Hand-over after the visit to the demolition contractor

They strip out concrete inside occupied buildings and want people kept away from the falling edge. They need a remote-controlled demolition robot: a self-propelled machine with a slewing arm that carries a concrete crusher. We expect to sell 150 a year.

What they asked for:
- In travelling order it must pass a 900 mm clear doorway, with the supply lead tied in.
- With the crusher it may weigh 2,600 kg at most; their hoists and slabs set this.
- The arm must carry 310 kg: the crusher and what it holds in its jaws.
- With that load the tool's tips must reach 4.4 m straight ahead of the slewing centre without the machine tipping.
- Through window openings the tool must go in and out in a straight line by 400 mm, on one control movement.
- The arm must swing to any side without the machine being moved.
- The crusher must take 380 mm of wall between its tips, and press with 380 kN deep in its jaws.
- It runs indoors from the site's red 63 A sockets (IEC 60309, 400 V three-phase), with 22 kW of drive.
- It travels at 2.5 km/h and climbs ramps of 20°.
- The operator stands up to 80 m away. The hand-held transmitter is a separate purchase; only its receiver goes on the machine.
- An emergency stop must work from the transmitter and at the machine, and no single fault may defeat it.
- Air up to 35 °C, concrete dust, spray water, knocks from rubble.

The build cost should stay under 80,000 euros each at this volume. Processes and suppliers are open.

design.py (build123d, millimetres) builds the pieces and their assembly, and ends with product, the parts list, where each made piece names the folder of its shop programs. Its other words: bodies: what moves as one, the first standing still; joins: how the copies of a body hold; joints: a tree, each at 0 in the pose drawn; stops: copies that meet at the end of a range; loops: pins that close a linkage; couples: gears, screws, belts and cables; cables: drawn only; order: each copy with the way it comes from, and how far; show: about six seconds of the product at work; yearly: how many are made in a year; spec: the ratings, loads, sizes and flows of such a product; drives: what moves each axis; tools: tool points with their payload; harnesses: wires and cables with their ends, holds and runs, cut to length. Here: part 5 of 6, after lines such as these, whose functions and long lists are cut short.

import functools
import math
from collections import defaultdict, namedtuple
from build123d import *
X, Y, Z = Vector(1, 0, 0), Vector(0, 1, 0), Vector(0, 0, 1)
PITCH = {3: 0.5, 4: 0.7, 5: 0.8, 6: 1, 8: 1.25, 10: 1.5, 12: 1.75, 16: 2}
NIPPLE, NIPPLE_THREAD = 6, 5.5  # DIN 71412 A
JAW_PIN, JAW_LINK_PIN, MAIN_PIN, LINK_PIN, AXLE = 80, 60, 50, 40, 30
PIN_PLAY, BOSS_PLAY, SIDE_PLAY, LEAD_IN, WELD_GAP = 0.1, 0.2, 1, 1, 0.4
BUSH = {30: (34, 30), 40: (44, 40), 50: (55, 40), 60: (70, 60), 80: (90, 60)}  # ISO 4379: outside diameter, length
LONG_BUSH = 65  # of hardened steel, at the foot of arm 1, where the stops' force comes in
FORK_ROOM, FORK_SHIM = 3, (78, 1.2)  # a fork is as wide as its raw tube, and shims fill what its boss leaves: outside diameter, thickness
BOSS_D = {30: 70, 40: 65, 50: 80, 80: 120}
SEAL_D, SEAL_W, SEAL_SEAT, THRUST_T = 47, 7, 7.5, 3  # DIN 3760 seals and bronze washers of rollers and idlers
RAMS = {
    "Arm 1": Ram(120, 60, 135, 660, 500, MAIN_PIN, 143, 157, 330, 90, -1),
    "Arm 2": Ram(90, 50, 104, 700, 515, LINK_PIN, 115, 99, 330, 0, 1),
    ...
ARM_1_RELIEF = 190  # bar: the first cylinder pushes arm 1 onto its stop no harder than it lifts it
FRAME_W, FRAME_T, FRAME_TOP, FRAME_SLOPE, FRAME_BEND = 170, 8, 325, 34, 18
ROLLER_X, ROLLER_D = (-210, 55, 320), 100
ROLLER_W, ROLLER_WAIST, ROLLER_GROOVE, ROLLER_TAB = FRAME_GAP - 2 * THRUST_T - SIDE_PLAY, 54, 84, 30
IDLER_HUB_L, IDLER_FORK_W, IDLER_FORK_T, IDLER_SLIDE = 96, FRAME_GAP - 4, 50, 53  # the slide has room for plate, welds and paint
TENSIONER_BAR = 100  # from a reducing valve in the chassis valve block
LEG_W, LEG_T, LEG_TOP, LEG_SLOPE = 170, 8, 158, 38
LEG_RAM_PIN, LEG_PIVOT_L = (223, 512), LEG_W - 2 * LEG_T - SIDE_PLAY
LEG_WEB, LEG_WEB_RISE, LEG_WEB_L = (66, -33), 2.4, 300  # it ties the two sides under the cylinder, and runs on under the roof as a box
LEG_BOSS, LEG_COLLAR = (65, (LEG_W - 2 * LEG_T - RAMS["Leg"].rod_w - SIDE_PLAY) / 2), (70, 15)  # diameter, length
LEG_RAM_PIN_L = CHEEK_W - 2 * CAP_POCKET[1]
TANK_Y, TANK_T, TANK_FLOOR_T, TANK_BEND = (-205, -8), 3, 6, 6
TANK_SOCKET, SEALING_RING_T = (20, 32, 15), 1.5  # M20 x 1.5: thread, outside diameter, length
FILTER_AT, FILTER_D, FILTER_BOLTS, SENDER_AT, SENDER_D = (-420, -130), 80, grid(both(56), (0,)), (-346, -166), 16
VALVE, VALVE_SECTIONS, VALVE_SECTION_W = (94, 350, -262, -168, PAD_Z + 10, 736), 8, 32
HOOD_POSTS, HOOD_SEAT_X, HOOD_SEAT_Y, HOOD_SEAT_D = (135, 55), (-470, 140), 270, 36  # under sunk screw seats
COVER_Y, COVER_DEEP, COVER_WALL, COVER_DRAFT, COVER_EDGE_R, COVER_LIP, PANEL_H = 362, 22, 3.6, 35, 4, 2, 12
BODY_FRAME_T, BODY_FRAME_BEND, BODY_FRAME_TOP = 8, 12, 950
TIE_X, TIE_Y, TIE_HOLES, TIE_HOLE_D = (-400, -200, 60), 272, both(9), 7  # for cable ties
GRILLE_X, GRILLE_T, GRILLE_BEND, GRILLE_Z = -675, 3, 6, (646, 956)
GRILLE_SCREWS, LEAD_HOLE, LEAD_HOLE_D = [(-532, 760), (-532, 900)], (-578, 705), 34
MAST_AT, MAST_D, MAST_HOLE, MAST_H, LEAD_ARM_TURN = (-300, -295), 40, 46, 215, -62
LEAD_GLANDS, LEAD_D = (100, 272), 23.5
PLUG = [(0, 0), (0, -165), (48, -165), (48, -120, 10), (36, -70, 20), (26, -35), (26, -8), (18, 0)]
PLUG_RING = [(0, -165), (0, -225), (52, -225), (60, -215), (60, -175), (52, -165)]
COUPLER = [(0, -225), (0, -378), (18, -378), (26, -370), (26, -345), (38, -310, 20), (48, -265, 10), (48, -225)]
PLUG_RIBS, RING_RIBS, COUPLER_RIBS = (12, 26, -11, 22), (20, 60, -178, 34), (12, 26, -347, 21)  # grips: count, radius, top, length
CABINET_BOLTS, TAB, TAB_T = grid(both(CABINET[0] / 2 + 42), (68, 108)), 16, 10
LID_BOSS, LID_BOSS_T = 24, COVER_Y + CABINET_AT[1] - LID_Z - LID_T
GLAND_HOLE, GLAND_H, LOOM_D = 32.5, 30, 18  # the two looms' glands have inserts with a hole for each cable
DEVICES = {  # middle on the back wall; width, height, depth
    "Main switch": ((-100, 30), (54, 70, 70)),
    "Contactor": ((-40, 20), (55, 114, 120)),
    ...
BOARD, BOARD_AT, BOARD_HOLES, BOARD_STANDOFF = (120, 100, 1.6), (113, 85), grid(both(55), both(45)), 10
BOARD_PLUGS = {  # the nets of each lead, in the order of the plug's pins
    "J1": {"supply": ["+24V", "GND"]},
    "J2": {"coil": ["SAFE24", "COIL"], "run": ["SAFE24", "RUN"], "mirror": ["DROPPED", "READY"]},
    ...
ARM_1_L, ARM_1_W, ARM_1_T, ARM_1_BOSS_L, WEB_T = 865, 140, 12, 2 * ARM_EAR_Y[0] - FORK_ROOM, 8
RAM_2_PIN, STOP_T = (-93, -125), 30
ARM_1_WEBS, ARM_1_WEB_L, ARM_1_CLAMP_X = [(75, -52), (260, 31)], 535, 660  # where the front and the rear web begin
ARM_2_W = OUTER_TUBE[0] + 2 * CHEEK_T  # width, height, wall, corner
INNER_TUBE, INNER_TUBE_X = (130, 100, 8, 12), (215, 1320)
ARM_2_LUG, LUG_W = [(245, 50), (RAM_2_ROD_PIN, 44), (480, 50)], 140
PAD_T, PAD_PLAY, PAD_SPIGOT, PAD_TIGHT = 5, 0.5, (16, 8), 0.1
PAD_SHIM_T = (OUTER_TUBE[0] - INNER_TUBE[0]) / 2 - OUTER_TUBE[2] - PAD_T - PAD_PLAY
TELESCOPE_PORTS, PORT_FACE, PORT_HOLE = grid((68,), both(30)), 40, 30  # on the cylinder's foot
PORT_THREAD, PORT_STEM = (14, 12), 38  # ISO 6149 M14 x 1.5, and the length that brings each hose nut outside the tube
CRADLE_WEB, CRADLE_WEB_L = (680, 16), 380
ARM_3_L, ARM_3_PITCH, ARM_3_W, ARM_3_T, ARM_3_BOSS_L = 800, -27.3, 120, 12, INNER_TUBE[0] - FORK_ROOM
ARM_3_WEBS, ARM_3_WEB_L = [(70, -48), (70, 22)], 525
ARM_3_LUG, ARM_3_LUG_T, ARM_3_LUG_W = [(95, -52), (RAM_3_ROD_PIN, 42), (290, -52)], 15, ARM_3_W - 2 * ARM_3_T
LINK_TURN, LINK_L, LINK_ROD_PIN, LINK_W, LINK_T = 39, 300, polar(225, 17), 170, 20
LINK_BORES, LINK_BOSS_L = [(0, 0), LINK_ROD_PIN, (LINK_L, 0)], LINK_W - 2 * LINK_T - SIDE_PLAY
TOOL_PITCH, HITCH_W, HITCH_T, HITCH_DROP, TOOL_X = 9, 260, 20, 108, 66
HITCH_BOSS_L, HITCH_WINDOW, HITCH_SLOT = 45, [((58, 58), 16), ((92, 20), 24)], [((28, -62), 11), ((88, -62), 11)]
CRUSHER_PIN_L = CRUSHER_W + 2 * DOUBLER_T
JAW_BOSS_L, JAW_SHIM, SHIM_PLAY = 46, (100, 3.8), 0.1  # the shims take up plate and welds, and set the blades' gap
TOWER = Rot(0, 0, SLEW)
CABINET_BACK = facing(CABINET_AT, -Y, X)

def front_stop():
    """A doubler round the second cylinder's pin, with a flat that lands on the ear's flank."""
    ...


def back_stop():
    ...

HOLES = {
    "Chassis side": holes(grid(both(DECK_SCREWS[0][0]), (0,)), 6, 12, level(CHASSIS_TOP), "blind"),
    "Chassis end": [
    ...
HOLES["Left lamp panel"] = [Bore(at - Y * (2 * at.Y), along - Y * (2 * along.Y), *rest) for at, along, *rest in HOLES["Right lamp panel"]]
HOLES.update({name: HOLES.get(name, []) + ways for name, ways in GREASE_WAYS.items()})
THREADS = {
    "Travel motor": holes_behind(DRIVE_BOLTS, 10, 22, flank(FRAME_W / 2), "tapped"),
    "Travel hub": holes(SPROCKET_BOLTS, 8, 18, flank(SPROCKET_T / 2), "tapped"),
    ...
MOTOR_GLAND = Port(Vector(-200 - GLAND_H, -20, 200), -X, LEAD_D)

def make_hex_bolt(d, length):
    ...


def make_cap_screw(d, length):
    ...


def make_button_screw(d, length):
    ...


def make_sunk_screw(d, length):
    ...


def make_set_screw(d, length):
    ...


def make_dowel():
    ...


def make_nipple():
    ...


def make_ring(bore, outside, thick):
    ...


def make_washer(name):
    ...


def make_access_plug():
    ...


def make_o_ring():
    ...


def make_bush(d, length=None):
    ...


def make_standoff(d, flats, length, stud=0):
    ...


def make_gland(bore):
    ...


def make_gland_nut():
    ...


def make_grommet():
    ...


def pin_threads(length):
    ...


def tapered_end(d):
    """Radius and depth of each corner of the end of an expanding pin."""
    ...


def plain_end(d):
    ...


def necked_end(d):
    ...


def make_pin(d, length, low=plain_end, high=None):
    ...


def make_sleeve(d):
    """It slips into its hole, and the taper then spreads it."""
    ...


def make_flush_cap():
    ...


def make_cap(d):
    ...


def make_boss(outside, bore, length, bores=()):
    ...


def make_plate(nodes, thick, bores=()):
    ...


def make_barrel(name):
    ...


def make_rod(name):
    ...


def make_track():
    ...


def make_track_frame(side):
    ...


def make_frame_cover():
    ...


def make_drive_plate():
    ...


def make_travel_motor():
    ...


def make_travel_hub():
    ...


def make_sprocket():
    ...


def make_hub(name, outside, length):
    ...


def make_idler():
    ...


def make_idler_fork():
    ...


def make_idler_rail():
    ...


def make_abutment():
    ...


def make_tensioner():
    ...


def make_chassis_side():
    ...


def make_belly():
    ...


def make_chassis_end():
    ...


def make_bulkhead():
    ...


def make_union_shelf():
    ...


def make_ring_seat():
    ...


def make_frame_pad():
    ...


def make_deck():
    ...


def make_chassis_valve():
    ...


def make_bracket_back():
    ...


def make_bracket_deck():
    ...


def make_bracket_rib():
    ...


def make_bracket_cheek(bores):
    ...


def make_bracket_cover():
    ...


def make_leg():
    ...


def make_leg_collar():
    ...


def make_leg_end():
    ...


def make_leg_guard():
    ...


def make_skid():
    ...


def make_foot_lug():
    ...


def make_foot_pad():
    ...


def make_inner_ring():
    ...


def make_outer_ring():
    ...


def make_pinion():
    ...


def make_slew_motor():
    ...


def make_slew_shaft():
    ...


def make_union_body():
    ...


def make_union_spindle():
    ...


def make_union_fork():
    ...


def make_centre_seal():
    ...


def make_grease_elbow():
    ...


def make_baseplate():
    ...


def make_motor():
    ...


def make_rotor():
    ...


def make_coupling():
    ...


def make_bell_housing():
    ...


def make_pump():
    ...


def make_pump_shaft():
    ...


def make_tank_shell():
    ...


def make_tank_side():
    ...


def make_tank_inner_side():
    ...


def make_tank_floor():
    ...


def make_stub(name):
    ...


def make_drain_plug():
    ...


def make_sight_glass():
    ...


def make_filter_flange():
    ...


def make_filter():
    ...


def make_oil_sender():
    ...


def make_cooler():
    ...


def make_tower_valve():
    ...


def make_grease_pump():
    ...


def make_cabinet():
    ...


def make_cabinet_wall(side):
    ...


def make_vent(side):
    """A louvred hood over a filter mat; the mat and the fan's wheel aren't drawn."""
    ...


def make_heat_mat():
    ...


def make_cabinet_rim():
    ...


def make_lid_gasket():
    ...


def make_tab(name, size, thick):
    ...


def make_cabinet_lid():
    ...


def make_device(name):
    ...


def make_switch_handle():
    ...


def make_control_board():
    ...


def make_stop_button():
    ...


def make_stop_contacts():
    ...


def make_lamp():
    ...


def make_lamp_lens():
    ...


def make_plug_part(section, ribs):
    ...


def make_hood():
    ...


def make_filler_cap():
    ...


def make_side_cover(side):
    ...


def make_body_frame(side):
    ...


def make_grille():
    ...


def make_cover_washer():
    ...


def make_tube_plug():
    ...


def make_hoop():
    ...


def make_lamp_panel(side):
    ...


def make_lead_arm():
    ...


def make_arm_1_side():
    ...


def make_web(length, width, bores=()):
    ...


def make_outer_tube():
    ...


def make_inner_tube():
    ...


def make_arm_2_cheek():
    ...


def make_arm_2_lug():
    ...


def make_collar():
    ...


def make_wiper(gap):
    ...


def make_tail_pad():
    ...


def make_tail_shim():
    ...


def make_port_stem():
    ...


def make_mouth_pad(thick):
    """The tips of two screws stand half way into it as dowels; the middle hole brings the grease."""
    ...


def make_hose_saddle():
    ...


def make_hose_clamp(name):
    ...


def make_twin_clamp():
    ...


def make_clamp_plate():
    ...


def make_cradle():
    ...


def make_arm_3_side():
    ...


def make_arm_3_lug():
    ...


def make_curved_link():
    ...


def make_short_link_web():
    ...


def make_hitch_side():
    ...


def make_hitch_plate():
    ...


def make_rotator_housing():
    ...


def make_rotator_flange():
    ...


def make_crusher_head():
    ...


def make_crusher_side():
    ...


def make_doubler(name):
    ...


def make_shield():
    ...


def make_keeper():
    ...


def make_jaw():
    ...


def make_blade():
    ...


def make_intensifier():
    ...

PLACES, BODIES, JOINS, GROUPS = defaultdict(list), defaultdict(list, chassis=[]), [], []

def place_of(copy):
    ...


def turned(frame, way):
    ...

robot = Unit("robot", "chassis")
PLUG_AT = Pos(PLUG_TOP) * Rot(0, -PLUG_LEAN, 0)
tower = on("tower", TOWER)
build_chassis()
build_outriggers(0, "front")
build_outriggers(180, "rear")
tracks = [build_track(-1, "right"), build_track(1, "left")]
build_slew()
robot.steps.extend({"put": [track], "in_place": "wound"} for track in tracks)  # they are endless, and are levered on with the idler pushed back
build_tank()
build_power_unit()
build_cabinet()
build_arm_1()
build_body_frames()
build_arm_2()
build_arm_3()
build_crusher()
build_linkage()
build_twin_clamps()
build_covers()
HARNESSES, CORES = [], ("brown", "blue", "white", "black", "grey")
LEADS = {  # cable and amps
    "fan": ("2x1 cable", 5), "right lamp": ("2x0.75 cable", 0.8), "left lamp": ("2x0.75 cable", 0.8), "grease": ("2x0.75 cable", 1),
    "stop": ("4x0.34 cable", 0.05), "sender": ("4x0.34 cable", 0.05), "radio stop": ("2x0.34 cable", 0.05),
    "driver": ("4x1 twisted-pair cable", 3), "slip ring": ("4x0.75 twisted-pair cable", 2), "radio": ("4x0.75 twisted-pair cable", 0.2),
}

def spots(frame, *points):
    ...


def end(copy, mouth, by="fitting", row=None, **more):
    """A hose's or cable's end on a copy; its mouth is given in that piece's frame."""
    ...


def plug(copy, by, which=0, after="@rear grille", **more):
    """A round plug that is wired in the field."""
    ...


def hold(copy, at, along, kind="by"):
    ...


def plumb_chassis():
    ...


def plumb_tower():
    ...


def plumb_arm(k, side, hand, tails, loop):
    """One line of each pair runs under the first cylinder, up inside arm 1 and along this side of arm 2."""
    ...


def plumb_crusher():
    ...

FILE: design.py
def terminals(device, face, depth, pitch):
    """A row of screw terminals in the top or bottom face of a piece of switchgear."""
    return end(f"{device}-1", (Vector(0, face * DEVICES[device][1][1] / 2, depth), Y * face), "ferrule", X, pitch=pitch)


def earth_screw(count, out=Y, **more):
    return end(f"Button screw M6x8-{count}", (Z * 0, out), "ring M6", Z, **more)


def board_plug(reference, **more):
    return {"board": "Control board-1", "ref": reference, **more}


def board_pins(reference):
    """Lead, net, the board's pin and the lead's pin of each core."""
    cores = [(lead, net, far) for lead, nets in BOARD_PLUGS[reference].items() for far, net in enumerate(nets, 1)]
    return [(lead, net, str(near), str(far)) for near, (lead, net, far) in enumerate(cores, 1)]


def leads(reference):
    return [
        {"kind": LEADS[name][0], "from": "board", "to": name, "cores": [[net, near, far, CORES[int(far) - 1], LEADS[name][1] if int(far) < 3 else 0.05] for lead, net, near, far in board_pins(reference) if lead == name]}
        for name in BOARD_PLUGS[reference]
    ]


def gland_hold(copy):
    return hold(copy, Z * (GLAND_H - 10), Z)


def tie(side, which, bundle):
    frame = f"{'Right' if side < 0 else 'Left'} body frame-1"
    return {**hold(frame, (TIE_X[which], side * TIE_Y, BODY_FRAME_TOP + bundle / 2), X, "tie"), "after": "@rear grille"}


def jumper(name, start, finish, length, nets, size, amps, *points):
    wires = [[net, f"a.{k}", f"b.{k}", f"{size} {colour}", amps] for k, (net, colour) in enumerate(nets.items(), 1)]
    HARNESSES.append({"name": name, "after": "Gland nut-4", "ends": {"a": start, "b": finish}, "runs": [["a", length, *spots(TOWER * CABINET_BACK, *points), "b"]], "wires": wires})


def phases(stage):
    return {f"{stage}{k}": colour for k, colour in enumerate(("brown", "black", "grey"), 1)}


def power_cable(name, after, count, far, near, nets, holds, outside, inside):
    """Three phases and earth: the jacket ends behind the cabinet's gland, and the earth core goes to a screw of its own."""
    cores = {**nets, "PE": "green-yellow"}
    strip = end(f"Mains gland-{count}", (Z * -28, -Z))
    HARNESSES.append({
        "name": name,
        "after": "@cabinet",
        "ends": {"far": {**far, "after": after}, "strip": {"by": "strip", "at": strip["at"], "along": strip["out"], "body": "tower"}, "near": near, "earth": earth_screw(count)},
        "holds": {"gland": gland_hold(f"Mains gland-{count}"), **{key: {**grip, "after": after} for key, grip in holds.items()}},
        "runs": [["far", *outside, "gland", 48, "strip"], ["strip", *inside, "near"], ["strip", 105, "earth"]],
        "cables": [{"kind": "4x10 rubber cable H07RN-F", "d": LEAD_D - 0.5, "from": "far", "to": "strip", "cores": [[net, str(k), str(k), colour, 41 * (k < 4)] for k, (net, colour) in enumerate(cores.items(), 1)]}],
        "wires": [[net, f"strip.{k}", f"near.{k}" if k < 4 else "earth.1", f"10 mm2 flex {colour}", 41 * (k < 4)] for k, (net, colour) in enumerate(cores.items(), 1)],
    })


def wire_cabinet():
    jumper("Switch to contactor", terminals("Main switch", 1, 35, 16), terminals("Contactor", 1, 60, 16), 96, phases("SWITCHED"), "10 mm2 flex", 41)
    jumper("Contactor to starter", terminals("Contactor", -1, 60, 16), terminals("Soft starter", -1, 35, 16), 105, phases("STARTER"), "10 mm2 flex", 41)
    jumper("Control feed", terminals("Main switch", 1, 16, 16), terminals("Circuit breaker", 1, 45, 18), 400, {"SWITCHED1": "brown", "SWITCHED2": "black"}, "10 mm2 flex", 1.2, (-50, 125, 22), (20, 135, 80), (66, 70, 105), (72, 25, 75))
    jumper("Breaker to supply", terminals("Circuit breaker", -1, 35, 18), terminals("Power supply", -1, 60, 10), 85, {"CONTROL1": "brown", "CONTROL2": "black"}, "1.5 mm2 600 V", 1.2)
    jumper("24 V", terminals("Power supply", 1, 72, 8), board_plug("J1"), 80, {"+24V": "red", "GND": "blue"}, "2.5 mm2", 12)
    HARNESSES.append({
        "name": "Earth bonds",
        "after": "@cabinet",
        "ends": {"case": earth_screw(3), "lid": earth_screw(4, after="Button screw M6x8-4"), "supply": terminals("Power supply", -1, 85, 10)},
        "runs": [["case", 260, "lid"], ["case", 220, "supply"]],
        "wires": [["PE", "case.1", f"{far}.1", "2.5 mm2 green-yellow", 0] for far in ("lid", "supply")],
    })
    HARNESSES.append({
        "name": "Motor control",
        "after": "Gland nut-4",
        "ends": {
            "board": board_plug("J2"), "coil": terminals("Contactor", 1, 35, 10), "mirror": terminals("Contactor", 1, 100, 10), "run": terminals("Soft starter", 1, 45, 8),
            "fan": end("Filter fan-1", (Y * 12, -Z), "lead"),
        },
        "holds": {"fork": {"at": spots(TOWER * CABINET_BACK, (50, 108, 70))[0], "along": list(turned(TOWER * CABINET_BACK, Y - X))}},
        "runs": [["board", 82, "fork"], ["fork", 115, "coil"], ["fork", 115, "mirror"], ["fork", 52, "run"], ["fork", 275, *spots(TOWER * CABINET_BACK, (90, 40, 105), (172, 15, 90)), "fan"]],
        "wires": [[net, f"board.{near}", f"{lead}.{far}", "0.75 mm2 blue", 0.4] for lead, net, near, far in board_pins("J2")]
        + [[net, f"coil.{pin}", f"fan.{pin}", "0.75 mm2 blue", 0.13] for pin, net in enumerate(BOARD_PLUGS["J2"]["coil"], 1)],
    })
    power_cable(
        "Mains lead", "@lead support", 1, end("Mains plug-1", (Z * 0, Z), "lead"), terminals("Main switch", -1, 40, 16), phases("L"),
        {"inner": gland_hold("Mains gland-3"), "outer": gland_hold("Mains gland-4")},
        [345, "outer", 305, "inner", 840, *spots(TOWER, (-400, -440, 900), (-560, -470, 715), (LEAD_HOLE[0], -COVER_Y, LEAD_HOLE[1]))], [87],
    )
    power_cable(
        "Motor cable", "@rear grille", 2, end("Motor stator-1", MOTOR_GLAND, "lead"), terminals("Soft starter", 1, 70, 16), phases("MOTOR"), {},
        [695, *spots(TOWER, (-570, 60, 975), (-575, -190, 985))], [225, *spots(TOWER * CABINET_BACK, (-60, 135, 65))],
    )


def wire_tower():
    inside = board_plug("J3", fitted_in_place=True)
    HARNESSES.append({
        "name": "Tower loom",
        "after": "@cabinet",
        "ends": {
            "board": inside, "fan": plug("Oil cooler-1", "M12 power"), "stop": plug("Stop button contacts-1", "M12 4"), "sender": plug("Oil sender-1", "M12 4"),
            "right lamp": plug("Work lamp-1", "M12 4"), "left lamp": plug("Work lamp-2", "M12 4"), "grease": plug("Grease pump-1", "M12 4", keyed="B-coded"),
        },
        "holds": {
            "gland": gland_hold("Cable gland-1"),
            "rear right": tie(-1, 0, 16), "right": tie(-1, 1, 16), "front right": tie(-1, 2, 6),
            "rear left": tie(1, 0, 13), "left": tie(1, 1, 13), "front left": tie(1, 2, 13),
            "back": {"at": spots(TOWER, (-590, 10, 1015))[0], "along": tower.way(Y)},
        },
        "runs": [
            ["board", 150, "gland"], ["gland", 225, *spots(TOWER, (-20, -232, 930)), "front right", 430, "right lamp"],
            {"via": ["gland", 385, *spots(TOWER, (10, -235, 920), (-60, -238, 975)), "right", 203, "rear right", 470, *spots(TOWER, (-470, -245, 965), (-565, -240, 965), (-605, -140, 1010)), "back", 375, "rear left", 203, "left", 263, "front left"], "cover": "braid"},
            ["rear right", 205, "sender"], ["back", 220, "fan"], ["back", 160, "stop"], ["front left", 430, "left lamp"], ["front left", 430, "grease"],
        ],
        "cables": leads("J3"),
    })
    HARNESSES.append({
        "name": "Bus loom",
        "after": "@cabinet",
        "ends": {
            "board": {**inside, "ref": "J4"}, "driver": plug("Valve driver-1", "M12 power"), "slip ring": plug("Rotary union spindle-1", "M12 4"),
            "radio": plug("Radio receiver-1", "M12 5"), "radio stop": plug("Radio receiver-1", "M12 4", 1, keyed="B-coded"),
        },
        "holds": {"gland": gland_hold("Cable gland-2")},
        "runs": [["board", 145, "gland"], ["gland", 195, "driver"], ["gland", 180, "radio"], ["gland", 210, "radio stop"], ["gland", 335, "slip ring"]],
        "cables": leads("J4"),
    })
    for name, after, start, finish, length, kind, nets, amps in (
        ("Chassis bus", "Rotary union body-1", *(plug(unit, "M12 4", after="Rotary union body-1") for unit in ("Rotary union body-1", "Chassis valve block-1")), 175, LEADS["slip ring"][0], BOARD_PLUGS["J4"]["slip ring"], 2),
        ("Valve loom", "@rear grille", plug("Valve driver-1", "M23 19", 1), plug("Tower valve block-1", "M23 19"), 290, "18x0.75 cable", [*(f"COIL{k + 1}" for k in range(2 * VALVE_SECTIONS)), "COMMON", "PRESSURE"], 0.8),
    ):
        cable = {"kind": kind, "from": "a", "to": "b", "cores": [[net, str(k), str(k), "black", amps] for k, net in enumerate(nets, 1)]}
        HARNESSES.append({"name": name, "after": after, "ends": {"a": start, "b": finish}, "runs": [["a", length, "b"]], "cables": [cable]})


plumb_chassis()
plumb_tower()
plumb_arm(0, -1, "Right", (263, 216, 207, 183, 164, 215), 935)
plumb_arm(1, 1, "Left", (268, 228, 276, 203, 185, 243), 935)
plumb_crusher()
wire_cabinet()
wire_tower()
# The site's supply cable hangs from the coupler over the track.
SITE_CABLE = [(*spots(TOWER * PLUG_AT, Z * COUPLER[1][1]), list(turned(TOWER * PLUG_AT, -Z))), ([-385, -450, 130], [0.2, -0.1, -1]), ([-315, -600, 10], [0.1, -1, 0]), ([-318, -880, 10], [0, -1, 0])]
CABLES = [{"d": LEAD_D, "finish": "grey rubber", "through": [["tower" if k else "mains plug", at, way] for k, (at, way) in enumerate(SITE_CABLE)]}]

# Materials, finishes and bought units

STEEL, MILD, WEAR, ALLOY = "structural steel S355", "mild steel S235", "wear steel 450 HB", "alloy steel 42CrMo4"
ORANGE, RUST, SHELL = "#f57f24 paint", "#d9622a paint", "#f98a2e plastic"
GREY, DUSTY, DARK, BLACK, CYLINDER, CASE = "#85868c paint", "#8d8178 paint", "#3b3c40 paint", "#1c1d20 paint", "#55565c paint", "grey plastic"


def thread(d, start, end, pitch=None, male=False):
    return {"male": male, "d": d, "pitch": pitch or PITCH[d], "from": list(start), "to": list(end)}


def threads(bores):
    return [thread(d, at, at + along * depth) for at, along, d, depth, kind in bores if kind in ("tapped", "blind")]


def made(finish, material=STEEL):
    return {"material": material, "finish": finish}


def pin_entry(length, finish="blackened steel", material=ALLOY):
    return {**made(finish, material), "threads": threads(pin_threads(length))}


def bought(name, finish, grams, material="steel"):
    return {"bought": name, "finish": finish, "grams": grams, "material": material}


def ram_name(name):
    ram = RAMS[name]
    relief = f", piston side relieved at {ARM_1_RELIEF} bar" if name == "Arm 1" else ""
    return f"hydraulic cylinder {ram.bore}/{ram.rod} x {ram.stroke} with bushed, greased eyes and load-holding valve, {500 if name == 'Jaw' else 250} bar{relief}"


OWN_THREADS = {
    **{name: [thread(32, Z * 0, Z * -12, 1.5, True)] for name in ("Cable gland", "Mains gland")},
    "Gland nut": [thread(32, Z * 0, Z * -6, 1.5)],
    "Grease nipple": [thread(NIPPLE, Z * 0, Z * -NIPPLE_THREAD, male=True)],
    "Stop button": [thread(22, Z * 0, Z * -13, 1.5, True)],
    "Stop button contacts": [thread(22, Z * -GRILLE_T, Z * -13.5, 1.5)],
    "Oil sender": [thread(SENDER_D, Z * 0, Z * -12, male=True)],
    "Grease elbow": [thread(10, Z * 0, Z * -10, male=True)],
    "Port stem": [thread(PORT_THREAD[0], Z * 0, Z * -PORT_THREAD[1], 1.5, True)],
    "Telescope barrel": [thread(PORT_THREAD[0], (*at, -PORT_FACE), (*at, PORT_THREAD[1] + 2 - PORT_FACE), 1.5) for at in TELESCOPE_PORTS],
    "Tank socket": [thread(TANK_SOCKET[0], Z * 0, Z * -TANK_SOCKET[2], 1.5)],
    **{name: [thread(TANK_SOCKET[0], Z * 0, Z * -14, 1.5, True)] for name in ("Drain plug", "Sight glass")},
    "Board standoff": [thread(3, Z * 0, Z * -5, male=True), thread(3, Z * BOARD_STANDOFF, Z * (BOARD_STANDOFF - 6.6))],
    **{name: [thread(8, Z * 0, Z * 17.6), thread(8, Z * length, Z * (length - 17.6))] for name, length in zip(("Long hood post", "Short hood post"), HOOD_POSTS)},
}
PIECES = {
    "Belly plate": made(DARK),
    "Bulkhead": made(DARK),
    "Chassis side": made(DARK),
    "Union shelf": made(DARK),
    "Chassis end": made(DARK),
    "Ring seat": made(DARK),
    "Frame pad": made(DARK),
    "Chassis deck": made(DARK),
    "Bracket back": made(DARK),
    "Bracket deck": made(DARK),
    "Bracket rib": made(DARK),
    "Bracket cheek": made(DARK),
    "Mirrored bracket cheek": made(DARK),
    "Bracket cover": made(DARK),
    "Leg": made(GREY),
    "Leg collar": made(GREY),
    "Leg web": made(GREY),
    "Leg end": made(GREY),
    "Leg guard": made(GREY),
    "Foot skid": made(DARK),
    "Foot lug": made(DARK),
    "Right track frame": made(DUSTY),
    "Left track frame": made(DUSTY),
    "Frame cover": made(DUSTY),
    "Drive plate": made(DUSTY),
    "Abutment": made(DUSTY),
    "Idler rail": made(DUSTY),
    "Idler fork": made(BLACK),
    "Union fork": made(DARK),
    "Tank floor": made(DARK),
    "Tank shell": made(DARK),
    "Tank side": made(DARK),
    "Tank inner side": made(DARK),
    "Filter flange": made(DARK),
    "Right lamp panel": made(GREY),
    "Left lamp panel": made(GREY),
    "Grille": made(BLACK),
    "Lead arm": made(ORANGE),
    "Arm 1 side": made(ORANGE, WEAR),
    "Arm 1 web": made(ORANGE),
    "Front stop": made(ORANGE),
    "Back stop": made(ORANGE),
    "Arm 2 cheek": made(ORANGE),
    "Arm 2 lug": made(ORANGE),
    "Collar": made(ORANGE),
    "Wiper frame": made(BLACK),
    "Hose saddle": made(BLACK),
    "Cradle": made(BLACK),
    "Cradle web": made(BLACK),
    "Arm 3 side": made(ORANGE),
    "Arm 3 web": made(ORANGE),
    "Arm 3 lug": made(ORANGE),
    "Short link web": made(ORANGE),
    "Hitch side": made(GREY),
    "Hitch plate": made(GREY),
    "Crusher head": made(RUST),
    "Crusher shield": made(RUST),
    "Pin keeper": made(RUST),
    "Pin cap 30": made(DUSTY),
    "Pin cap 40": made(BLACK),
    "Pin cap 50": made(BLACK),
    "Pin cap 60": made(BLACK),
    "Flush cap": made("blackened steel", "steel C45"),
    "Pin sleeve 40": made("blackened steel", "steel C45"),
    "Pin sleeve 50": made("blackened steel", "steel C45"),
    "Pin sleeve 60": made("blackened steel", "steel C45"),
    "Outer tube": made(ORANGE),
    "Inner tube": made("blackened steel"),
    "Curved link": made(ORANGE),
    "Idler": made(BLACK),
    "Idler hub": made(BLACK),
    "Cabinet": made(GREY),
    "Rear cabinet wall": made(GREY),
    "Front cabinet wall": made(GREY),
    "Cabinet rim": made(GREY),
    "Cabinet lid": made(GREY),
    "Cabinet tab": made(GREY),
    "Lid boss": made(GREY),
    "Right body frame": made(GREY, MILD),
    "Left body frame": made(GREY, MILD),
    "Lid gasket": made("black rubber", "foam"),
    "Heat mat": made("black rubber", "foam"),
    "Crusher side": made(RUST, WEAR),
    "Eye doubler": made(RUST, WEAR),
    "Pivot doubler": made(RUST, WEAR),
    "Hoop": made(BLACK, MILD),
    "Sprocket": made(BLACK, WEAR),
    "Jaw": made(DUSTY, WEAR),
    "Blade": made("blackened steel", ALLOY),
    "Foot pad": made("black rubber", "rubber NR"),
    "Wiper": made("black rubber", "rubber NR"),
    "Centre seal": made("black rubber", "rubber NR"),
    "Roller": made(DARK, "steel C45"),
    "Slew pinion": made("blackened steel", ALLOY),
    "Baseplate": made(GREY, "ductile iron"),
    "Hood": made(SHELL, "ASA"),
    "Right side cover": made(SHELL, "ASA"),
    "Left side cover": made(SHELL, "ASA"),
    "Tail pad": made("white plastic", "acetal (POM)"),
    "Mouth pad": made("bronze", "phosphor bronze"),
    "Pad shim": made("steel", "stainless steel 304"),
    "Tail shim": made("steel", "stainless steel 304"),
    "Thrust washer": made("bronze", "phosphor bronze"),
    "Leg pivot boss": made(DARK),
    "Leg rod boss": made(GREY),
    "Arm 1 boss": made(ORANGE),
    "Arm 3 boss": made(ORANGE),
    "Link boss": made(ORANGE),
    "Hitch main boss": made(GREY),
    "Hitch link boss": made(GREY),
    "Jaw boss": made(RUST),
    "Pin 40x96": pin_entry(ARM_3_LUG_W),
    "Pin 40x120": pin_entry(ARM_3_W),
    "Pin 40x134": pin_entry(LEG_RAM_PIN_L),
    "Pin 40x140": pin_entry(LUG_W),
    "Pin 40x170": pin_entry(LINK_W),
    "Pin 40x200": pin_entry(ARM_2_W),
    "Pin 40x260": pin_entry(HITCH_W),
    "Pin 50x170": pin_entry(LINK_W),
    "Pin 50x200": pin_entry(ARM_2_W),
    "Pin 50x260": pin_entry(HITCH_W),
    "Pin 60x126": pin_entry(RAMS["Jaw"].rod_w),
    "Pin 60x240": pin_entry(CRUSHER_PIN_L),
    "Pin 80x240": pin_entry(CRUSHER_PIN_L),
    "Foot pin": pin_entry(LEG_W),
    "Axle": pin_entry(FRAME_W),
    "Idler axle": pin_entry(IDLER_FORK_W),
    "Lead mast": pin_entry(MAST_H, ORANGE, STEEL),
    "Arm 1 barrel": bought(ram_name("Arm 1"), CYLINDER, 29000),
    "Arm 1 rod": bought(ram_name("Arm 1"), "chrome", 18500),
    "Arm 2 barrel": bought(ram_name("Arm 2"), CYLINDER, 20000),
    "Arm 2 rod": bought(ram_name("Arm 2"), "chrome", 12000),
    "Telescope barrel": bought(ram_name("Telescope"), CYLINDER, 16000),
    "Telescope rod": bought(ram_name("Telescope"), "chrome", 13500),
    "Arm 3 barrel": bought(ram_name("Arm 3"), CYLINDER, 16000),
    "Arm 3 rod": bought(ram_name("Arm 3"), "chrome", 9000),
    "Tilt barrel": bought(ram_name("Tilt"), CYLINDER, 11000),
    "Tilt rod": bought(ram_name("Tilt"), "chrome", 8300),
    "Leg barrel": bought(ram_name("Leg"), CYLINDER, 12000),
    "Leg rod": bought(ram_name("Leg"), "chrome", 7500),
    "Jaw barrel": bought(ram_name("Jaw"), CYLINDER, 13000),
    "Jaw rod": bought(ram_name("Jaw"), GREY, 10000),
    "Rubber track": bought("rubber track belt 230 x 72 x 42 with steel cords", "#3a3a3c rubber", 52000, "rubber"),
    "Travel motor": bought("hydraulic travel motor with planetary gearbox, spring brake and face seal, 1500 N m", DARK, 14000),
    "Travel hub": bought("hydraulic travel motor with planetary gearbox, spring brake and face seal, 1500 N m", DUSTY, 11000),
    "Track tensioner": bought("hydraulic track tensioner with gas accumulator and check valve", DARK, 2200),
    "Chassis valve block": bought(f"load-sensing hydraulic valve block for tracks and outriggers, CAN, 24 V, 250 bar, with {TENSIONER_BAR} bar reducing valve for the tensioners", DARK, 22000),
    "Inner slewing ring": bought("four-point ball slewing bearing 530 x 60, sealed, 60 hardened inner teeth module 6", BLACK, 20000),
    "Outer slewing ring": bought("four-point ball slewing bearing 530 x 60, sealed, 60 hardened inner teeth module 6", BLACK, 25000),
    "Rotary union body": bought("rotary union, 3 ways, 250 bar, with 4-way slip ring 24 V 10 A", DARK, 6500),
    "Rotary union spindle": bought("rotary union, 3 ways, 250 bar, with 4-way slip ring 24 V 10 A", "steel", 8000),
    "Slew motor": bought("orbital hydraulic motor 500 cm3 with spring brake and shock valves, 1400 N m, splined shaft 8 x 42 x 48", BLACK, 14000),
    "Slew motor shaft": bought("orbital hydraulic motor 500 cm3 with spring brake and shock valves, 1400 N m, splined shaft 8 x 42 x 48", "steel", 2000),
    "Motor stator": bought("induction motor 22 kW, 400 V, 41 A, 1470 rpm, short frame built to order, IEC 180M feet and FF300 flange", "#3f5f7a paint", 82000, "aluminium"),
    "Motor rotor": bought("induction motor 22 kW, 400 V, 41 A, 1470 rpm, short frame built to order, IEC 180M feet and FF300 flange", "steel", 45000),
    "Coupling": bought("elastomer jaw coupling, bores 48 and 25.4, keyed, with set screws", "steel", 3500),
    "Bell housing": bought("bell housing FF300 to SAE B", "aluminium", 6000, "aluminium"),
    "Pump": bought("load-sensing axial piston pump 52 cm3, 75 l/min, 250 bar, with power limiter, SAE B", BLACK, 22000),
    "Pump shaft": bought("load-sensing axial piston pump 52 cm3, 75 l/min, 250 bar, with power limiter, SAE B", "steel", 900),
    "Return filter": bought("tank-top return filter 10 um with breather and filler", "aluminium", 1800, "aluminium"),
    "Suction stub": bought("weld-on hose connector DN 32", DARK, 250),
    "Drain stub": bought("weld-on hose connector DN 10", DARK, 60),
    "Tank socket": bought("weld-on socket M20 x 1.5", DARK, 58),
    "Sealing ring": bought("flat sealing ring DIN 7603 20 x 24 x 1.5, copper", "copper", 2, "copper"),
    "Drain plug": bought("screw plug DIN908 M20x1.5, steel, hexagon socket 10", "zinc steel", 42),
    "Sight glass": bought("oil level sight glass M20 x 1.5", "aluminium", 22, "aluminium"),
    "Filler cap": bought("rubber blanking grommet for a 110 mm hole", "#f98a2e rubber", 75, "rubber"),
    "Oil sender": bought("oil level and temperature sensor M16, 24 V", "brass", 220, "brass"),
    "Oil cooler": bought("oil cooler 0.15 kW/K with fan 24 V 120 W", BLACK, 8000, "aluminium"),
    "Tower valve block": bought("proportional hydraulic valve block, 8 sections, with relief valve, load-sense shuttle for a second block and pressure sensor, 24 V, 250 bar", DARK, 31000),
    "Grease pump": bought("grease pump 24 V 24 W", "black plastic", 2500, "PA6"),
    "Grease elbow": bought("elbow connector M10 for grease hose", "zinc steel", 60),
    "Port stem": bought("long stud connector M14 x 1.5 with O-ring and swivel elbow, DN 6", "zinc steel", 150),
    "Main switch": bought("main switch and motor circuit breaker, 3 poles, 400 V 50 A, ambient-compensated to 60 C", CASE, 350, "PA6"),
    "Switch handle": bought("door-coupling rotary handle with gasket, lockable, IP65", "red plastic", 55, "PA6"),
    "Contactor": bought("contactor, 3 poles, 400 V 50 A, coil 24 V, with mirror contact", CASE, 950, "PA6"),
    "Soft starter": bought("compact soft starter 400 V 30 kW 63 A (53 A at 60 C) with overload trip and phase-order correction", CASE, 1200, "PA6"),
    "Circuit breaker": bought("circuit breaker, 2 poles, 400 V 4 A", "white plastic", 240, "PA6"),
    "Power supply": bought("power supply 400 V to 24 V 15 A 360 W", "aluminium", 1000, "aluminium"),
    "Filter fan": bought("filter fan 80 mm, 24 V 3 W, 25 m3/h through both filters, IP55", CASE, 150, "PA6"),
    "Exit filter": bought("exit filter for an 80 mm filter fan, IP55", CASE, 60, "PA6"),
    "Valve driver": bought("CAN valve driver module 24 V, 16 outputs, IP67", "black plastic", 700, "PA6"),
    "Radio receiver": bought("radio receiver 2.4 GHz, 100 m, CAN, 24 V, with aerial and two monitored stop outputs, IP67", "black plastic", 300, "PA6"),
    "Control board": made("green", "FR4"),
    "Work lamp": bought("LED work lamp 24 V 18 W, IP67", GREY, 450, "aluminium"),
    "Work lamp lens": bought("LED work lamp 24 V 18 W, IP67", "white plastic", 25, "PC"),
    "Stop button": bought("emergency stop button 22 mm, red mushroom head, 2 NC, 24 V 10 A", "red plastic", 28, "PA6"),
    "Stop button contacts": bought("emergency stop button 22 mm, red mushroom head, 2 NC, 24 V 10 A", CASE, 32, "PA6"),
    "Mains plug": bought("industrial plug and coupler IEC 60309, 3P+E, 400 V 63 A", "white plastic", 600, "PA6"),
    "Mains plug ring": bought("industrial plug and coupler IEC 60309, 3P+E, 400 V 63 A", "red plastic", 200, "PA6"),
    "Mains coupler": bought("industrial plug and coupler IEC 60309, 3P+E, 400 V 63 A", "white plastic", 700, "PA6"),
    "Cable gland": bought("cable gland M32 x 1.5 for 18 mm cable", "black plastic", 35, "PA6"),
    "Mains gland": bought("cable gland M32 x 1.5 for 18 to 25 mm cable", "black plastic", 30, "PA6"),
    "Gland nut": bought("gland lock nut M32 x 1.5", "black plastic", 5, "PA6"),
    "Cover washer": bought("EPDM rubber washer 8 x 20 x 2", "black rubber", 1, "rubber"),
    "Tube plug": bought("ribbed end plug for tube 25 x 3", "black plastic", 4, "LDPE"),
    "Access plug": bought("ribbed plug for a 38 mm hole", "black plastic", 5, "LDPE"),
    "Grommet": bought("rubber grommet for a 34 mm hole", "black rubber", 8, "rubber"),
    "Saddle hose clamp": bought("hose clamp block for four hoses: 21, 16, 16 and 12 mm", "black plastic", 100, "PP"),
    "Cradle hose clamp": bought("hose clamp block for three hoses: 21, 16 and 12 mm", "black plastic", 105, "PP"),
    "Twin hose clamp": bought("half of a twin clamp for sleeved hose bundles, rubber-lined, 48 mm", "black plastic", 40, "PP"),
    "Clamp plate": bought("threaded plate M8 for a twin hose clamp", "zinc steel", 158),
    "Board standoff": bought("hexagon standoff M3 x 10, male-female", "brass", 2, "brass"),
    "Long hood post": bought("hexagon standoff M8 x 135", "zinc steel", 250),
    "Short hood post": bought("hexagon standoff M8 x 55", "zinc steel", 95),
    "Rotator housing": bought("hydraulic rotator: motor, ball ring, brake, shock valves and rotary feed, 500 N m", GREY, 13000),
    "Rotator flange": bought("hydraulic rotator: motor, ball ring, brake, shock valves and rotary feed, 500 N m", GREY, 13000),
    "Intensifier": bought("hydraulic pressure intensifier 2.5:1, 250 bar supply, with 200 bar reducing valve at its inlet and 500 bar relief valve at its outlet", DARK, 6400),
    "Bolt M8x20": {"bought": "ISO4017 M8x20"},
    "Bolt M8x40": {"bought": "ISO4017 M8x40"},
    "Bolt M8x65": {"bought": "ISO4017 M8x65"},
    "Bolt M8x70": {"bought": "ISO4017 M8x70"},
    "Bolt M8x100": {"bought": "ISO4017 M8x100"},
    "Bolt M10x25": {"bought": "ISO4017 M10x25"},
    "Bolt M10x30": {"bought": "ISO4017 M10x30"},
    "Bolt M10x40": {"bought": "ISO4017 M10x40"},
    "Bolt M10x160": {"bought": "ISO4017 M10x160"},
    "Bolt M12x20": {"bought": "ISO4017 M12x20"},
    "Bolt M12x25": {"bought": "ISO4017 M12x25"},
    "Bolt M12x30": {"bought": "ISO4017 M12x30"},
    "Bolt M12x35": {"bought": "ISO4017 M12x35"},
    "Bolt M12x45": {"bought": "ISO4017 M12x45"},
    "Bolt M12x50": {"bought": "ISO4017 M12x50"},
    "Bolt M16x40": {"bought": "ISO4017 M16x40"},
    "Bolt M16x55": {"bought": "ISO4017 M16x55"},
    "Bolt M16x75": {"bought": "ISO4017 M16x75"},
    "Bolt M16x90": {"bought": "ISO4017 M16x90"},
    "Washer 16": {"bought": "ISO7089 M16"},
    "Heavy washer 12": bought("heavy washer DIN 7349, 13 x 30 x 6", "zinc steel", 27),
    "Heavy washer 16": bought("heavy washer DIN 7349, 17 x 40 x 6", "zinc steel", 48),
    "Button screw M6x8": {"bought": "ISO7380 M6x8"},
    "Button screw M6x12": {"bought": "ISO7380 M6x12"},
    "Button screw M6x14": {"bought": "ISO7380 M6x14"},
    "Button screw M8x12": {"bought": "ISO7380 M8x12"},
    "Button screw M8x14": {"bought": "ISO7380 M8x14"},
    "Button screw M8x16": {"bought": "ISO7380 M8x16"},
    "Button screw M10x16": {"bought": "ISO7380 M10x16"},
    "Cap screw M3x6": {"bought": "ISO4762 M3x6"},
    "Cap screw M4x8": {"bought": "ISO4762 M4x8"},
    "Cap screw M4x10": {"bought": "ISO4762 M4x10"},
    "Bush 30": bought("bronze plain bearing 30/34 x 30, with grease grooves and holes", "bronze", 53, "bronze"),
    "Bush 40": bought("bronze plain bearing 40/44 x 40, with grease grooves and a dirt lip", "bronze", 91, "bronze"),
    "Bush 50": bought("bronze plain bearing 50/55 x 40, with grease grooves and a dirt lip", "bronze", 144, "bronze"),
    "Long bush 50": bought("hardened steel plain bearing 50/55 x 65, with grease grooves and a dirt lip", "steel", 210),
    "Bush 60": bought("hardened steel plain bearing 60/70 x 60, with grease grooves and holes", "steel", 480),
    "Bush 80": bought("hardened steel plain bearing 80/90 x 60, with grease grooves and a dirt lip", "steel", 630),
    "Jaw shim": bought("support washer and shims DIN 988, 80 x 100, stacked to 3.8", "steel", 84),
    "Fork shim": bought("pin shims 50 x 78, stacked to suit: 1.2 nominal", "steel", 26),
    "Lip seal": bought("double lip seal DIN 3760, 30 x 47 x 7", "black rubber", 16, "rubber"),
    "O-ring 14x2.5": {"bought": "ORING 14x2.5"},
    "Grease nipple": bought("straight grease nipple M6", "zinc steel", 3),
    "Dowel 25x50": {"bought": "ISO2338 25x50"},
    "Sunk screw M12x25": {"bought": "ISO10642 M12x25"},
    "Set screw M8x16": {"bought": "ISO4026 M8x16"},
}
for name, entry in PIECES.items():
    if "bought" not in entry:
        entry["folder"] = name.lower().replace(" ", "_")
    if tapped := threads(HOLES.get(name, []) + THREADS.get(name, [])) + OWN_THREADS.get(name, []):
        entry["threads"] = tapped


# Of the oil's way only the tank is hollow: pump, valves, fittings and actuators are bought, and their passages aren't drawn
TANK_FLOW = {"of": "hydraulic oil", "bar": 0.1, **{mouth: spots(place_of(f"{stub} stub-1"), Z * -TANK_T / 2)[0] for mouth, stub in (("in", "Drain"), ("out", "Suction"))}}


def copies(name, piece):
    return [place * piece for place in PLACES[name]]


if __name__ == "__main__":
    assembly = Compound(children=[
        *copies("Belly plate", make_belly()),  # Belly plate
        *copies("Bulkhead", make_bulkhead()),  # Bulkhead
        *copies("Chassis side", make_chassis_side()),  # Chassis side
        *copies("Union shelf", make_union_shelf()),  # Union shelf
        *copies("Chassis end", make_chassis_end()),  # Chassis end
        *copies("Ring seat", make_ring_seat()),  # Ring seat
        *copies("Frame pad", make_frame_pad()),  # Frame pad
        *copies("Chassis deck", make_deck()),  # Chassis deck
        *copies("Bracket back", make_bracket_back()),  # Bracket back
        *copies("Bracket deck", make_bracket_deck()),  # Bracket deck
        *copies("Bracket rib", make_bracket_rib()),  # Bracket rib
        *copies("Bracket cheek", make_bracket_cheek(HOLES["Bracket cheek"])),  # Bracket cheek
        *copies("Mirrored bracket cheek", make_bracket_cheek(HOLES["Mirrored bracket cheek"])),  # Mirrored bracket cheek
        *copies("Bracket cover", make_bracket_cover()),  # Bracket cover
        *copies("Leg", make_leg()),  # Leg
        *copies("Leg collar", make_leg_collar()),  # Leg collar
        *copies("Leg web", make_web(LEG_WEB_L, LEG_W - 2 * LEG_T)),  # Leg web
        *copies("Leg end", make_leg_end()),  # Leg end
        *copies("Leg guard", make_leg_guard()),  # Leg guard
        *copies("Foot skid", make_skid()),  # Foot skid
        *copies("Foot lug", make_foot_lug()),  # Foot lug
        *copies("Right track frame", make_track_frame(-1)),  # Right track frame
        *copies("Left track frame", make_track_frame(1)),  # Left track frame
        *copies("Frame cover", make_frame_cover()),  # Frame cover
        *copies("Drive plate", make_drive_plate()),  # Drive plate
        *copies("Abutment", make_abutment()),  # Abutment
        *copies("Idler rail", make_idler_rail()),  # Idler rail
        *copies("Idler fork", make_idler_fork()),  # Idler fork
        *copies("Union fork", make_union_fork()),  # Union fork
        *copies("Tank floor", make_tank_floor()),  # Tank floor
        *copies("Tank shell", make_tank_shell()),  # Tank shell
        *copies("Tank side", make_tank_side()),  # Tank side
        *copies("Tank inner side", make_tank_inner_side()),  # Tank inner side
        *copies("Filter flange", make_filter_flange()),  # Filter flange
        *copies("Right lamp panel", make_lamp_panel(-1)),  # Right lamp panel
        *copies("Left lamp panel", make_lamp_panel(1)),  # Left lamp panel
        *copies("Grille", make_grille()),  # Grille
        *copies("Lead arm", make_lead_arm()),  # Lead arm
        *copies("Arm 1 side", make_arm_1_side()),  # Arm 1 side

        *copies("Arm 1 web", make_web(ARM_1_WEB_L, ARM_1_W - 2 * ARM_1_T, HOLES["Arm 1 web"])),  # Arm 1 web
        *copies("Front stop", make_plate(front_stop(), STOP_T, HOLES["Front stop"])),  # Front stop
        *copies("Back stop", make_plate(back_stop(), STOP_T)),  # Back stop
        *copies("Arm 2 cheek", make_arm_2_cheek()),  # Arm 2 cheek
        *copies("Arm 2 lug", make_arm_2_lug()),  # Arm 2 lug
        *copies("Collar", make_collar()),  # Collar
        *copies("Wiper frame", make_wiper(3)),  # Wiper frame
        *copies("Hose saddle", make_hose_saddle()),  # Hose saddle
        *copies("Cradle", make_cradle()),  # Cradle
        *copies("Cradle web", make_web(CRADLE_WEB_L, INNER_TUBE[0])),  # Cradle web
        *copies("Arm 3 side", make_arm_3_side()),  # Arm 3 side
        *copies("Arm 3 web", make_web(ARM_3_WEB_L, ARM_3_W - 2 * ARM_3_T)),  # Arm 3 web
        *copies("Arm 3 lug", make_arm_3_lug()),  # Arm 3 lug
        *copies("Short link web", make_short_link_web()),  # Short link web
        *copies("Hitch side", make_hitch_side()),  # Hitch side
        *copies("Hitch plate", make_hitch_plate()),  # Hitch plate
        *copies("Crusher head", make_crusher_head()),  # Crusher head
        *copies("Crusher shield", make_shield()),  # Crusher shield
        *copies("Pin keeper", make_keeper()),  # Pin keeper
        *copies("Pin cap 30", make_cap(AXLE)),  # Pin cap 30
        *copies("Pin cap 40", make_cap(LINK_PIN)),  # Pin cap 40
        *copies("Pin cap 50", make_cap(MAIN_PIN)),  # Pin cap 50
        *copies("Pin cap 60", make_cap(JAW_LINK_PIN)),  # Pin cap 60
        *copies("Flush cap", make_flush_cap()),  # Flush cap
        *copies("Pin sleeve 40", make_sleeve(LINK_PIN)),  # Pin sleeve 40
        *copies("Pin sleeve 50", make_sleeve(MAIN_PIN)),  # Pin sleeve 50
        *copies("Pin sleeve 60", make_sleeve(JAW_LINK_PIN)),  # Pin sleeve 60
        *copies("Outer tube", make_outer_tube()),  # Outer tube
        *copies("Inner tube", make_inner_tube()),  # Inner tube
        *copies("Curved link", make_curved_link()),  # Curved link
        *copies("Idler", make_idler()),  # Idler
        *copies("Idler hub", make_hub("Idler hub", BOSS_D[AXLE], IDLER_HUB_L)),  # Idler hub
        *copies("Cabinet", make_cabinet()),  # Cabinet
        *copies("Rear cabinet wall", make_cabinet_wall(-1)),  # Rear cabinet wall
        *copies("Front cabinet wall", make_cabinet_wall(1)),  # Front cabinet wall
        *copies("Cabinet rim", make_cabinet_rim()),  # Cabinet rim
        *copies("Cabinet lid", make_cabinet_lid()),  # Cabinet lid
        *copies("Cabinet tab", make_tab("Cabinet tab", TAB, TAB_T)),  # Cabinet tab
        *copies("Lid boss", make_tab("Lid boss", LID_BOSS, LID_BOSS_T)),  # Lid boss
        *copies("Right body frame", make_body_frame(-1)),  # Right body frame
        *copies("Left body frame", make_body_frame(1)),  # Left body frame
        *copies("Lid gasket", make_lid_gasket()),  # Lid gasket
        *copies("Heat mat", make_heat_mat()),  # Heat mat
        *copies("Crusher side", make_crusher_side()),  # Crusher side
        *copies("Eye doubler", make_doubler("Eye doubler")),  # Eye doubler
        *copies("Pivot doubler", make_doubler("Pivot doubler")),  # Pivot doubler
        *copies("Hoop", make_hoop()),  # Hoop
        *copies("Sprocket", make_sprocket()),  # Sprocket
        *copies("Jaw", make_jaw()),  # Jaw
        *copies("Blade", make_blade()),  # Blade
        *copies("Foot pad", make_foot_pad()),  # Foot pad
        *copies("Wiper", make_wiper(-0.3)),  # Wiper
        *copies("Centre seal", make_centre_seal()),  # Centre seal
        *copies("Roller", make_hub("Roller", ROLLER_D, ROLLER_W)),  # Roller
        *copies("Slew pinion", make_pinion()),  # Slew pinion
        *copies("Baseplate", make_baseplate()),  # Baseplate
        *copies("Hood", make_hood()),  # Hood
        *copies("Right side cover", make_side_cover(-1)),  # Right side cover
        *copies("Left side cover", make_side_cover(1)),  # Left side cover
        *copies("Tail pad", make_tail_pad()),  # Tail pad
        *copies("Mouth pad", make_mouth_pad(PAD_T)),  # Mouth pad
        *copies("Pad shim", make_mouth_pad(PAD_SHIM_T)),  # Pad shim
        *copies("Tail shim", make_tail_shim()),  # Tail shim
        *copies("Thrust washer", make_ring(AXLE + 0.2, BOSS_D[AXLE], THRUST_T)),  # Thrust washer
        *copies("Leg pivot boss", make_boss(BOSS_D[LINK_PIN], BUSH[LINK_PIN][0], LEG_PIVOT_L, HOLES["Leg pivot boss"])),  # Leg pivot boss
        *copies("Leg rod boss", make_boss(LEG_BOSS[0], LINK_PIN + BOSS_PLAY, LEG_BOSS[1])),  # Leg rod boss
        *copies("Arm 1 boss", make_boss(BOSS_D[MAIN_PIN], BUSH[MAIN_PIN][0], ARM_1_BOSS_L, HOLES["Arm 1 boss"])),  # Arm 1 boss
        *copies("Arm 3 boss", make_boss(BOSS_D[MAIN_PIN], BUSH[MAIN_PIN][0], ARM_3_BOSS_L, HOLES["Arm 3 boss"])),  # Arm 3 boss
        *copies("Link boss", make_boss(BOSS_D[LINK_PIN], BUSH[LINK_PIN][0], LINK_BOSS_L, HOLES["Link boss"])),  # Link boss
        *copies("Hitch main boss", make_boss(BOSS_D[MAIN_PIN], MAIN_PIN + BOSS_PLAY, HITCH_BOSS_L)),  # Hitch main boss
        *copies("Hitch link boss", make_boss(BOSS_D[LINK_PIN], LINK_PIN + BOSS_PLAY, HITCH_BOSS_L)),  # Hitch link boss
        *copies("Jaw boss", make_boss(BOSS_D[JAW_PIN], BUSH[JAW_PIN][0], JAW_BOSS_L)),  # Jaw boss
        *copies("Pin 40x96", make_pin(LINK_PIN, ARM_3_LUG_W, tapered_end)),  # Pin 40x96
        *copies("Pin 40x120", make_pin(LINK_PIN, ARM_3_W, tapered_end)),  # Pin 40x120
        *copies("Pin 40x134", make_pin(LINK_PIN, LEG_RAM_PIN_L, tapered_end)),  # Pin 40x134
        *copies("Pin 40x140", make_pin(LINK_PIN, LUG_W, tapered_end)),  # Pin 40x140
        *copies("Pin 40x170", make_pin(LINK_PIN, LINK_W, tapered_end)),  # Pin 40x170
        *copies("Pin 40x200", make_pin(LINK_PIN, ARM_2_W, tapered_end)),  # Pin 40x200
        *copies("Pin 40x260", make_pin(LINK_PIN, HITCH_W, tapered_end)),  # Pin 40x260
        *copies("Pin 50x170", make_pin(MAIN_PIN, LINK_W, tapered_end)),  # Pin 50x170
        *copies("Pin 50x200", make_pin(MAIN_PIN, ARM_2_W, tapered_end)),  # Pin 50x200
        *copies("Pin 50x260", make_pin(MAIN_PIN, HITCH_W, tapered_end)),  # Pin 50x260
        *copies("Pin 60x126", make_pin(JAW_LINK_PIN, RAMS["Jaw"].rod_w, tapered_end)),  # Pin 60x126
        *copies("Pin 60x240", make_pin(JAW_LINK_PIN, CRUSHER_PIN_L)),  # Pin 60x240
        *copies("Pin 80x240", make_pin(JAW_PIN, CRUSHER_PIN_L)),  # Pin 80x240
        *copies("Foot pin", make_pin(LINK_PIN, LEG_W, necked_end, plain_end)),  # Foot pin
        *copies("Axle", make_pin(AXLE, FRAME_W, necked_end, plain_end)),  # Axle
        *copies("Idler axle", make_pin(AXLE, IDLER_FORK_W)),  # Idler axle
        *copies("Lead mast", make_pin(MAST_D, MAST_H)),  # Lead mast
        *copies("Arm 1 barrel", make_barrel("Arm 1")),  # Arm 1 barrel
        *copies("Arm 1 rod", make_rod("Arm 1")),  # Arm 1 rod
        *copies("Arm 2 barrel", make_barrel("Arm 2")),  # Arm 2 barrel
        *copies("Arm 2 rod", make_rod("Arm 2")),  # Arm 2 rod
        *copies("Telescope barrel", make_barrel("Telescope")),  # Telescope barrel
        *copies("Telescope rod", make_rod("Telescope")),  # Telescope rod
        *copies("Arm 3 barrel", make_barrel("Arm 3")),  # Arm 3 barrel
        *copies("Arm 3 rod", make_rod("Arm 3")),  # Arm 3 rod
        *copies("Tilt barrel", make_barrel("Tilt")),  # Tilt barrel
        *copies("Tilt rod", make_rod("Tilt")),  # Tilt rod
        *copies("Leg barrel", make_barrel("Leg")),  # Leg barrel
        *copies("Leg rod", make_rod("Leg")),  # Leg rod
        *copies("Jaw barrel", make_barrel("Jaw")),  # Jaw barrel
        *copies("Jaw rod", make_rod("Jaw")),  # Jaw rod
        *copies("Rubber track", make_track()),  # Rubber track
        *copies("Travel motor", make_travel_motor()),  # Travel motor
        *copies("Travel hub", make_travel_hub()),  # Travel hub
        *copies("Track tensioner", make_tensioner()),  # Track tensioner
        *copies("Chassis valve block", make_chassis_valve()),  # Chassis valve block
        *copies("Inner slewing ring", make_inner_ring()),  # Inner slewing ring
        *copies("Outer slewing ring", make_outer_ring()),  # Outer slewing ring
        *copies("Rotary union body", make_union_body()),  # Rotary union body
        *copies("Rotary union spindle", make_union_spindle()),  # Rotary union spindle
        *copies("Slew motor", make_slew_motor()),  # Slew motor
        *copies("Slew motor shaft", make_slew_shaft()),  # Slew motor shaft
        *copies("Motor stator", make_motor()),  # Motor stator
        *copies("Motor rotor", make_rotor()),  # Motor rotor
        *copies("Coupling", make_coupling()),  # Coupling
        *copies("Bell housing", make_bell_housing()),  # Bell housing
        *copies("Pump", make_pump()),  # Pump
        *copies("Pump shaft", make_pump_shaft()),  # Pump shaft
        *copies("Return filter", make_filter()),  # Return filter
        *copies("Suction stub", make_stub("Suction stub")),  # Suction stub
        *copies("Drain stub", make_stub("Drain stub")),  # Drain stub
        *copies("Tank socket", make_ring(*TANK_SOCKET)),  # Tank socket
        *copies("Sealing ring", make_ring(TANK_SOCKET[0] + 0.2, 24, SEALING_RING_T)),  # Sealing ring
        *copies("Drain plug", make_drain_plug()),  # Drain plug
        *copies("Sight glass", make_sight_glass()),  # Sight glass
        *copies("Filler cap", make_filler_cap()),  # Filler cap
        *copies("Oil sender", make_oil_sender()),  # Oil sender
        *copies("Oil cooler", make_cooler()),  # Oil cooler
        *copies("Tower valve block", make_tower_valve()),  # Tower valve block
        *copies("Grease pump", make_grease_pump()),  # Grease pump
        *copies("Grease elbow", make_grease_elbow()),  # Grease elbow
        *copies("Port stem", make_port_stem()),  # Port stem
        *copies("Main switch", make_device("Main switch")),  # Main switch
        *copies("Switch handle", make_switch_handle()),  # Switch handle
        *copies("Contactor", make_device("Contactor")),  # Contactor
        *copies("Soft starter", make_device("Soft starter")),  # Soft starter
        *copies("Circuit breaker", make_device("Circuit breaker")),  # Circuit breaker
        *copies("Power supply", make_device("Power supply")),  # Power supply
        *copies("Filter fan", make_vent(1)),  # Filter fan
        *copies("Exit filter", make_vent(-1)),  # Exit filter
        *copies("Valve driver", make_device("Valve driver")),  # Valve driver
        *copies("Radio receiver", make_device("Radio receiver")),  # Radio receiver
        *copies("Control board", make_control_board()),  # Control board
        *copies("Work lamp", make_lamp()),  # Work lamp
        *copies("Work lamp lens", make_lamp_lens()),  # Work lamp lens
        *copies("Stop button", make_stop_button()),  # Stop button
        *copies("Stop button contacts", make_stop_contacts()),  # Stop button contacts
        *copies("Mains plug", make_plug_part(PLUG, PLUG_RIBS)),  # Mains plug
        *copies("Mains plug ring", make_plug_part(PLUG_RING, RING_RIBS)),  # Mains plug ring
        *copies("Mains coupler", make_plug_part(COUPLER, COUPLER_RIBS)),  # Mains coupler
        *copies("Cable gland", make_gland(LOOM_D)),  # Cable gland
        *copies("Mains gland", make_gland(LEAD_D)),  # Mains gland
        *copies("Gland nut", make_gland_nut()),  # Gland nut
        *copies("Cover washer", make_cover_washer()),  # Cover washer
        *copies("Tube plug", make_tube_plug()),  # Tube plug
        *copies("Access plug", make_access_plug()),  # Access plug
        *copies("Grommet", make_grommet()),  # Grommet
        *copies("Saddle hose clamp", make_hose_clamp("Saddle hose clamp")),  # Saddle hose clamp
        *copies("Cradle hose clamp", make_hose_clamp("Cradle hose clamp")),  # Cradle hose clamp
        *copies("Twin hose clamp", make_twin_clamp()),  # Twin hose clamp
        *copies("Clamp plate", make_clamp_plate()),  # Clamp plate
        *copies("Board standoff", make_standoff(3, 5.5, BOARD_STANDOFF, 5)),  # Board standoff
        *copies("Long hood post", make_standoff(8, 17, HOOD_POSTS[0])),  # Long hood post
        *copies("Short hood post", make_standoff(8, 17, HOOD_POSTS[1])),  # Short hood post
        *copies("Rotator housing", make_rotator_housing()),  # Rotator housing
        *copies("Rotator flange", make_rotator_flange()),  # Rotator flange
        *copies("Intensifier", make_intensifier()),  # Intensifier
        *copies("Bolt M8x20", make_hex_bolt(8, 20)),  # Bolt M8x20
        *copies("Bolt M8x40", make_hex_bolt(8, 40)),  # Bolt M8x40
        *copies("Bolt M8x65", make_hex_bolt(8, 65)),  # Bolt M8x65
        *copies("Bolt M8x70", make_hex_bolt(8, 70)),  # Bolt M8x70
        *copies("Bolt M8x100", make_hex_bolt(8, 100)),  # Bolt M8x100
        *copies("Bolt M10x25", make_hex_bolt(10, 25)),  # Bolt M10x25
        *copies("Bolt M10x30", make_hex_bolt(10, 30)),  # Bolt M10x30
        *copies("Bolt M10x40", make_hex_bolt(10, 40)),  # Bolt M10x40
        *copies("Bolt M10x160", make_hex_bolt(10, 160)),  # Bolt M10x160
        *copies("Bolt M12x20", make_hex_bolt(12, 20)),  # Bolt M12x20
        *copies("Bolt M12x25", make_hex_bolt(12, 25)),  # Bolt M12x25
        *copies("Bolt M12x30", make_hex_bolt(12, 30)),  # Bolt M12x30
        *copies("Bolt M12x35", make_hex_bolt(12, 35)),  # Bolt M12x35
        *copies("Bolt M12x45", make_hex_bolt(12, 45)),  # Bolt M12x45
        *copies("Bolt M12x50", make_hex_bolt(12, 50)),  # Bolt M12x50
        *copies("Bolt M16x40", make_hex_bolt(16, 40)),  # Bolt M16x40
        *copies("Bolt M16x55", make_hex_bolt(16, 55)),  # Bolt M16x55
        *copies("Bolt M16x75", make_hex_bolt(16, 75)),  # Bolt M16x75
        *copies("Bolt M16x90", make_hex_bolt(16, 90)),  # Bolt M16x90
        *copies("Washer 16", make_washer("Washer 16")),  # Washer 16
        *copies("Heavy washer 12", make_washer("Heavy washer 12")),  # Heavy washer 12
        *copies("Heavy washer 16", make_washer("Heavy washer 16")),  # Heavy washer 16
        *copies("Button screw M6x8", make_button_screw(6, 8)),  # Button screw M6x8
        *copies("Button screw M6x12", make_button_screw(6, 12)),  # Button screw M6x12
        *copies("Button screw M6x14", make_button_screw(6, 14)),  # Button screw M6x14
        *copies("Button screw M8x12", make_button_screw(8, 12)),  # Button screw M8x12
        *copies("Button screw M8x14", make_button_screw(8, 14)),  # Button screw M8x14
        *copies("Button screw M8x16", make_button_screw(8, 16)),  # Button screw M8x16
        *copies("Button screw M10x16", make_button_screw(10, 16)),  # Button screw M10x16
        *copies("Cap screw M3x6", make_cap_screw(3, 6)),  # Cap screw M3x6
        *copies("Cap screw M4x8", make_cap_screw(4, 8)),  # Cap screw M4x8
        *copies("Cap screw M4x10", make_cap_screw(4, 10)),  # Cap screw M4x10
        *copies("Bush 30", make_bush(30)),  # Bush 30
        *copies("Bush 40", make_bush(40)),  # Bush 40
        *copies("Bush 50", make_bush(50)),  # Bush 50
        *copies("Long bush 50", make_bush(50, LONG_BUSH)),  # Long bush 50
        *copies("Bush 60", make_bush(60)),  # Bush 60
        *copies("Bush 80", make_bush(80)),  # Bush 80
        *copies("Jaw shim", make_ring(JAW_PIN, *JAW_SHIM)),  # Jaw shim
        *copies("Fork shim", make_ring(MAIN_PIN, *FORK_SHIM)),  # Fork shim
        *copies("Lip seal", make_ring(AXLE - 0.5, SEAL_D + 0.1, SEAL_W)),  # Lip seal
        *copies("O-ring 14x2.5", make_o_ring()),  # O-ring 14x2.5
        *copies("Grease nipple", make_nipple()),  # Grease nipple
        *copies("Dowel 25x50", make_dowel()),  # Dowel 25x50
        *copies("Sunk screw M12x25", make_sunk_screw(12, 25)),  # Sunk screw M12x25
        *copies("Set screw M8x16", make_set_screw(8, 16)),  # Set screw M8x16
    ])
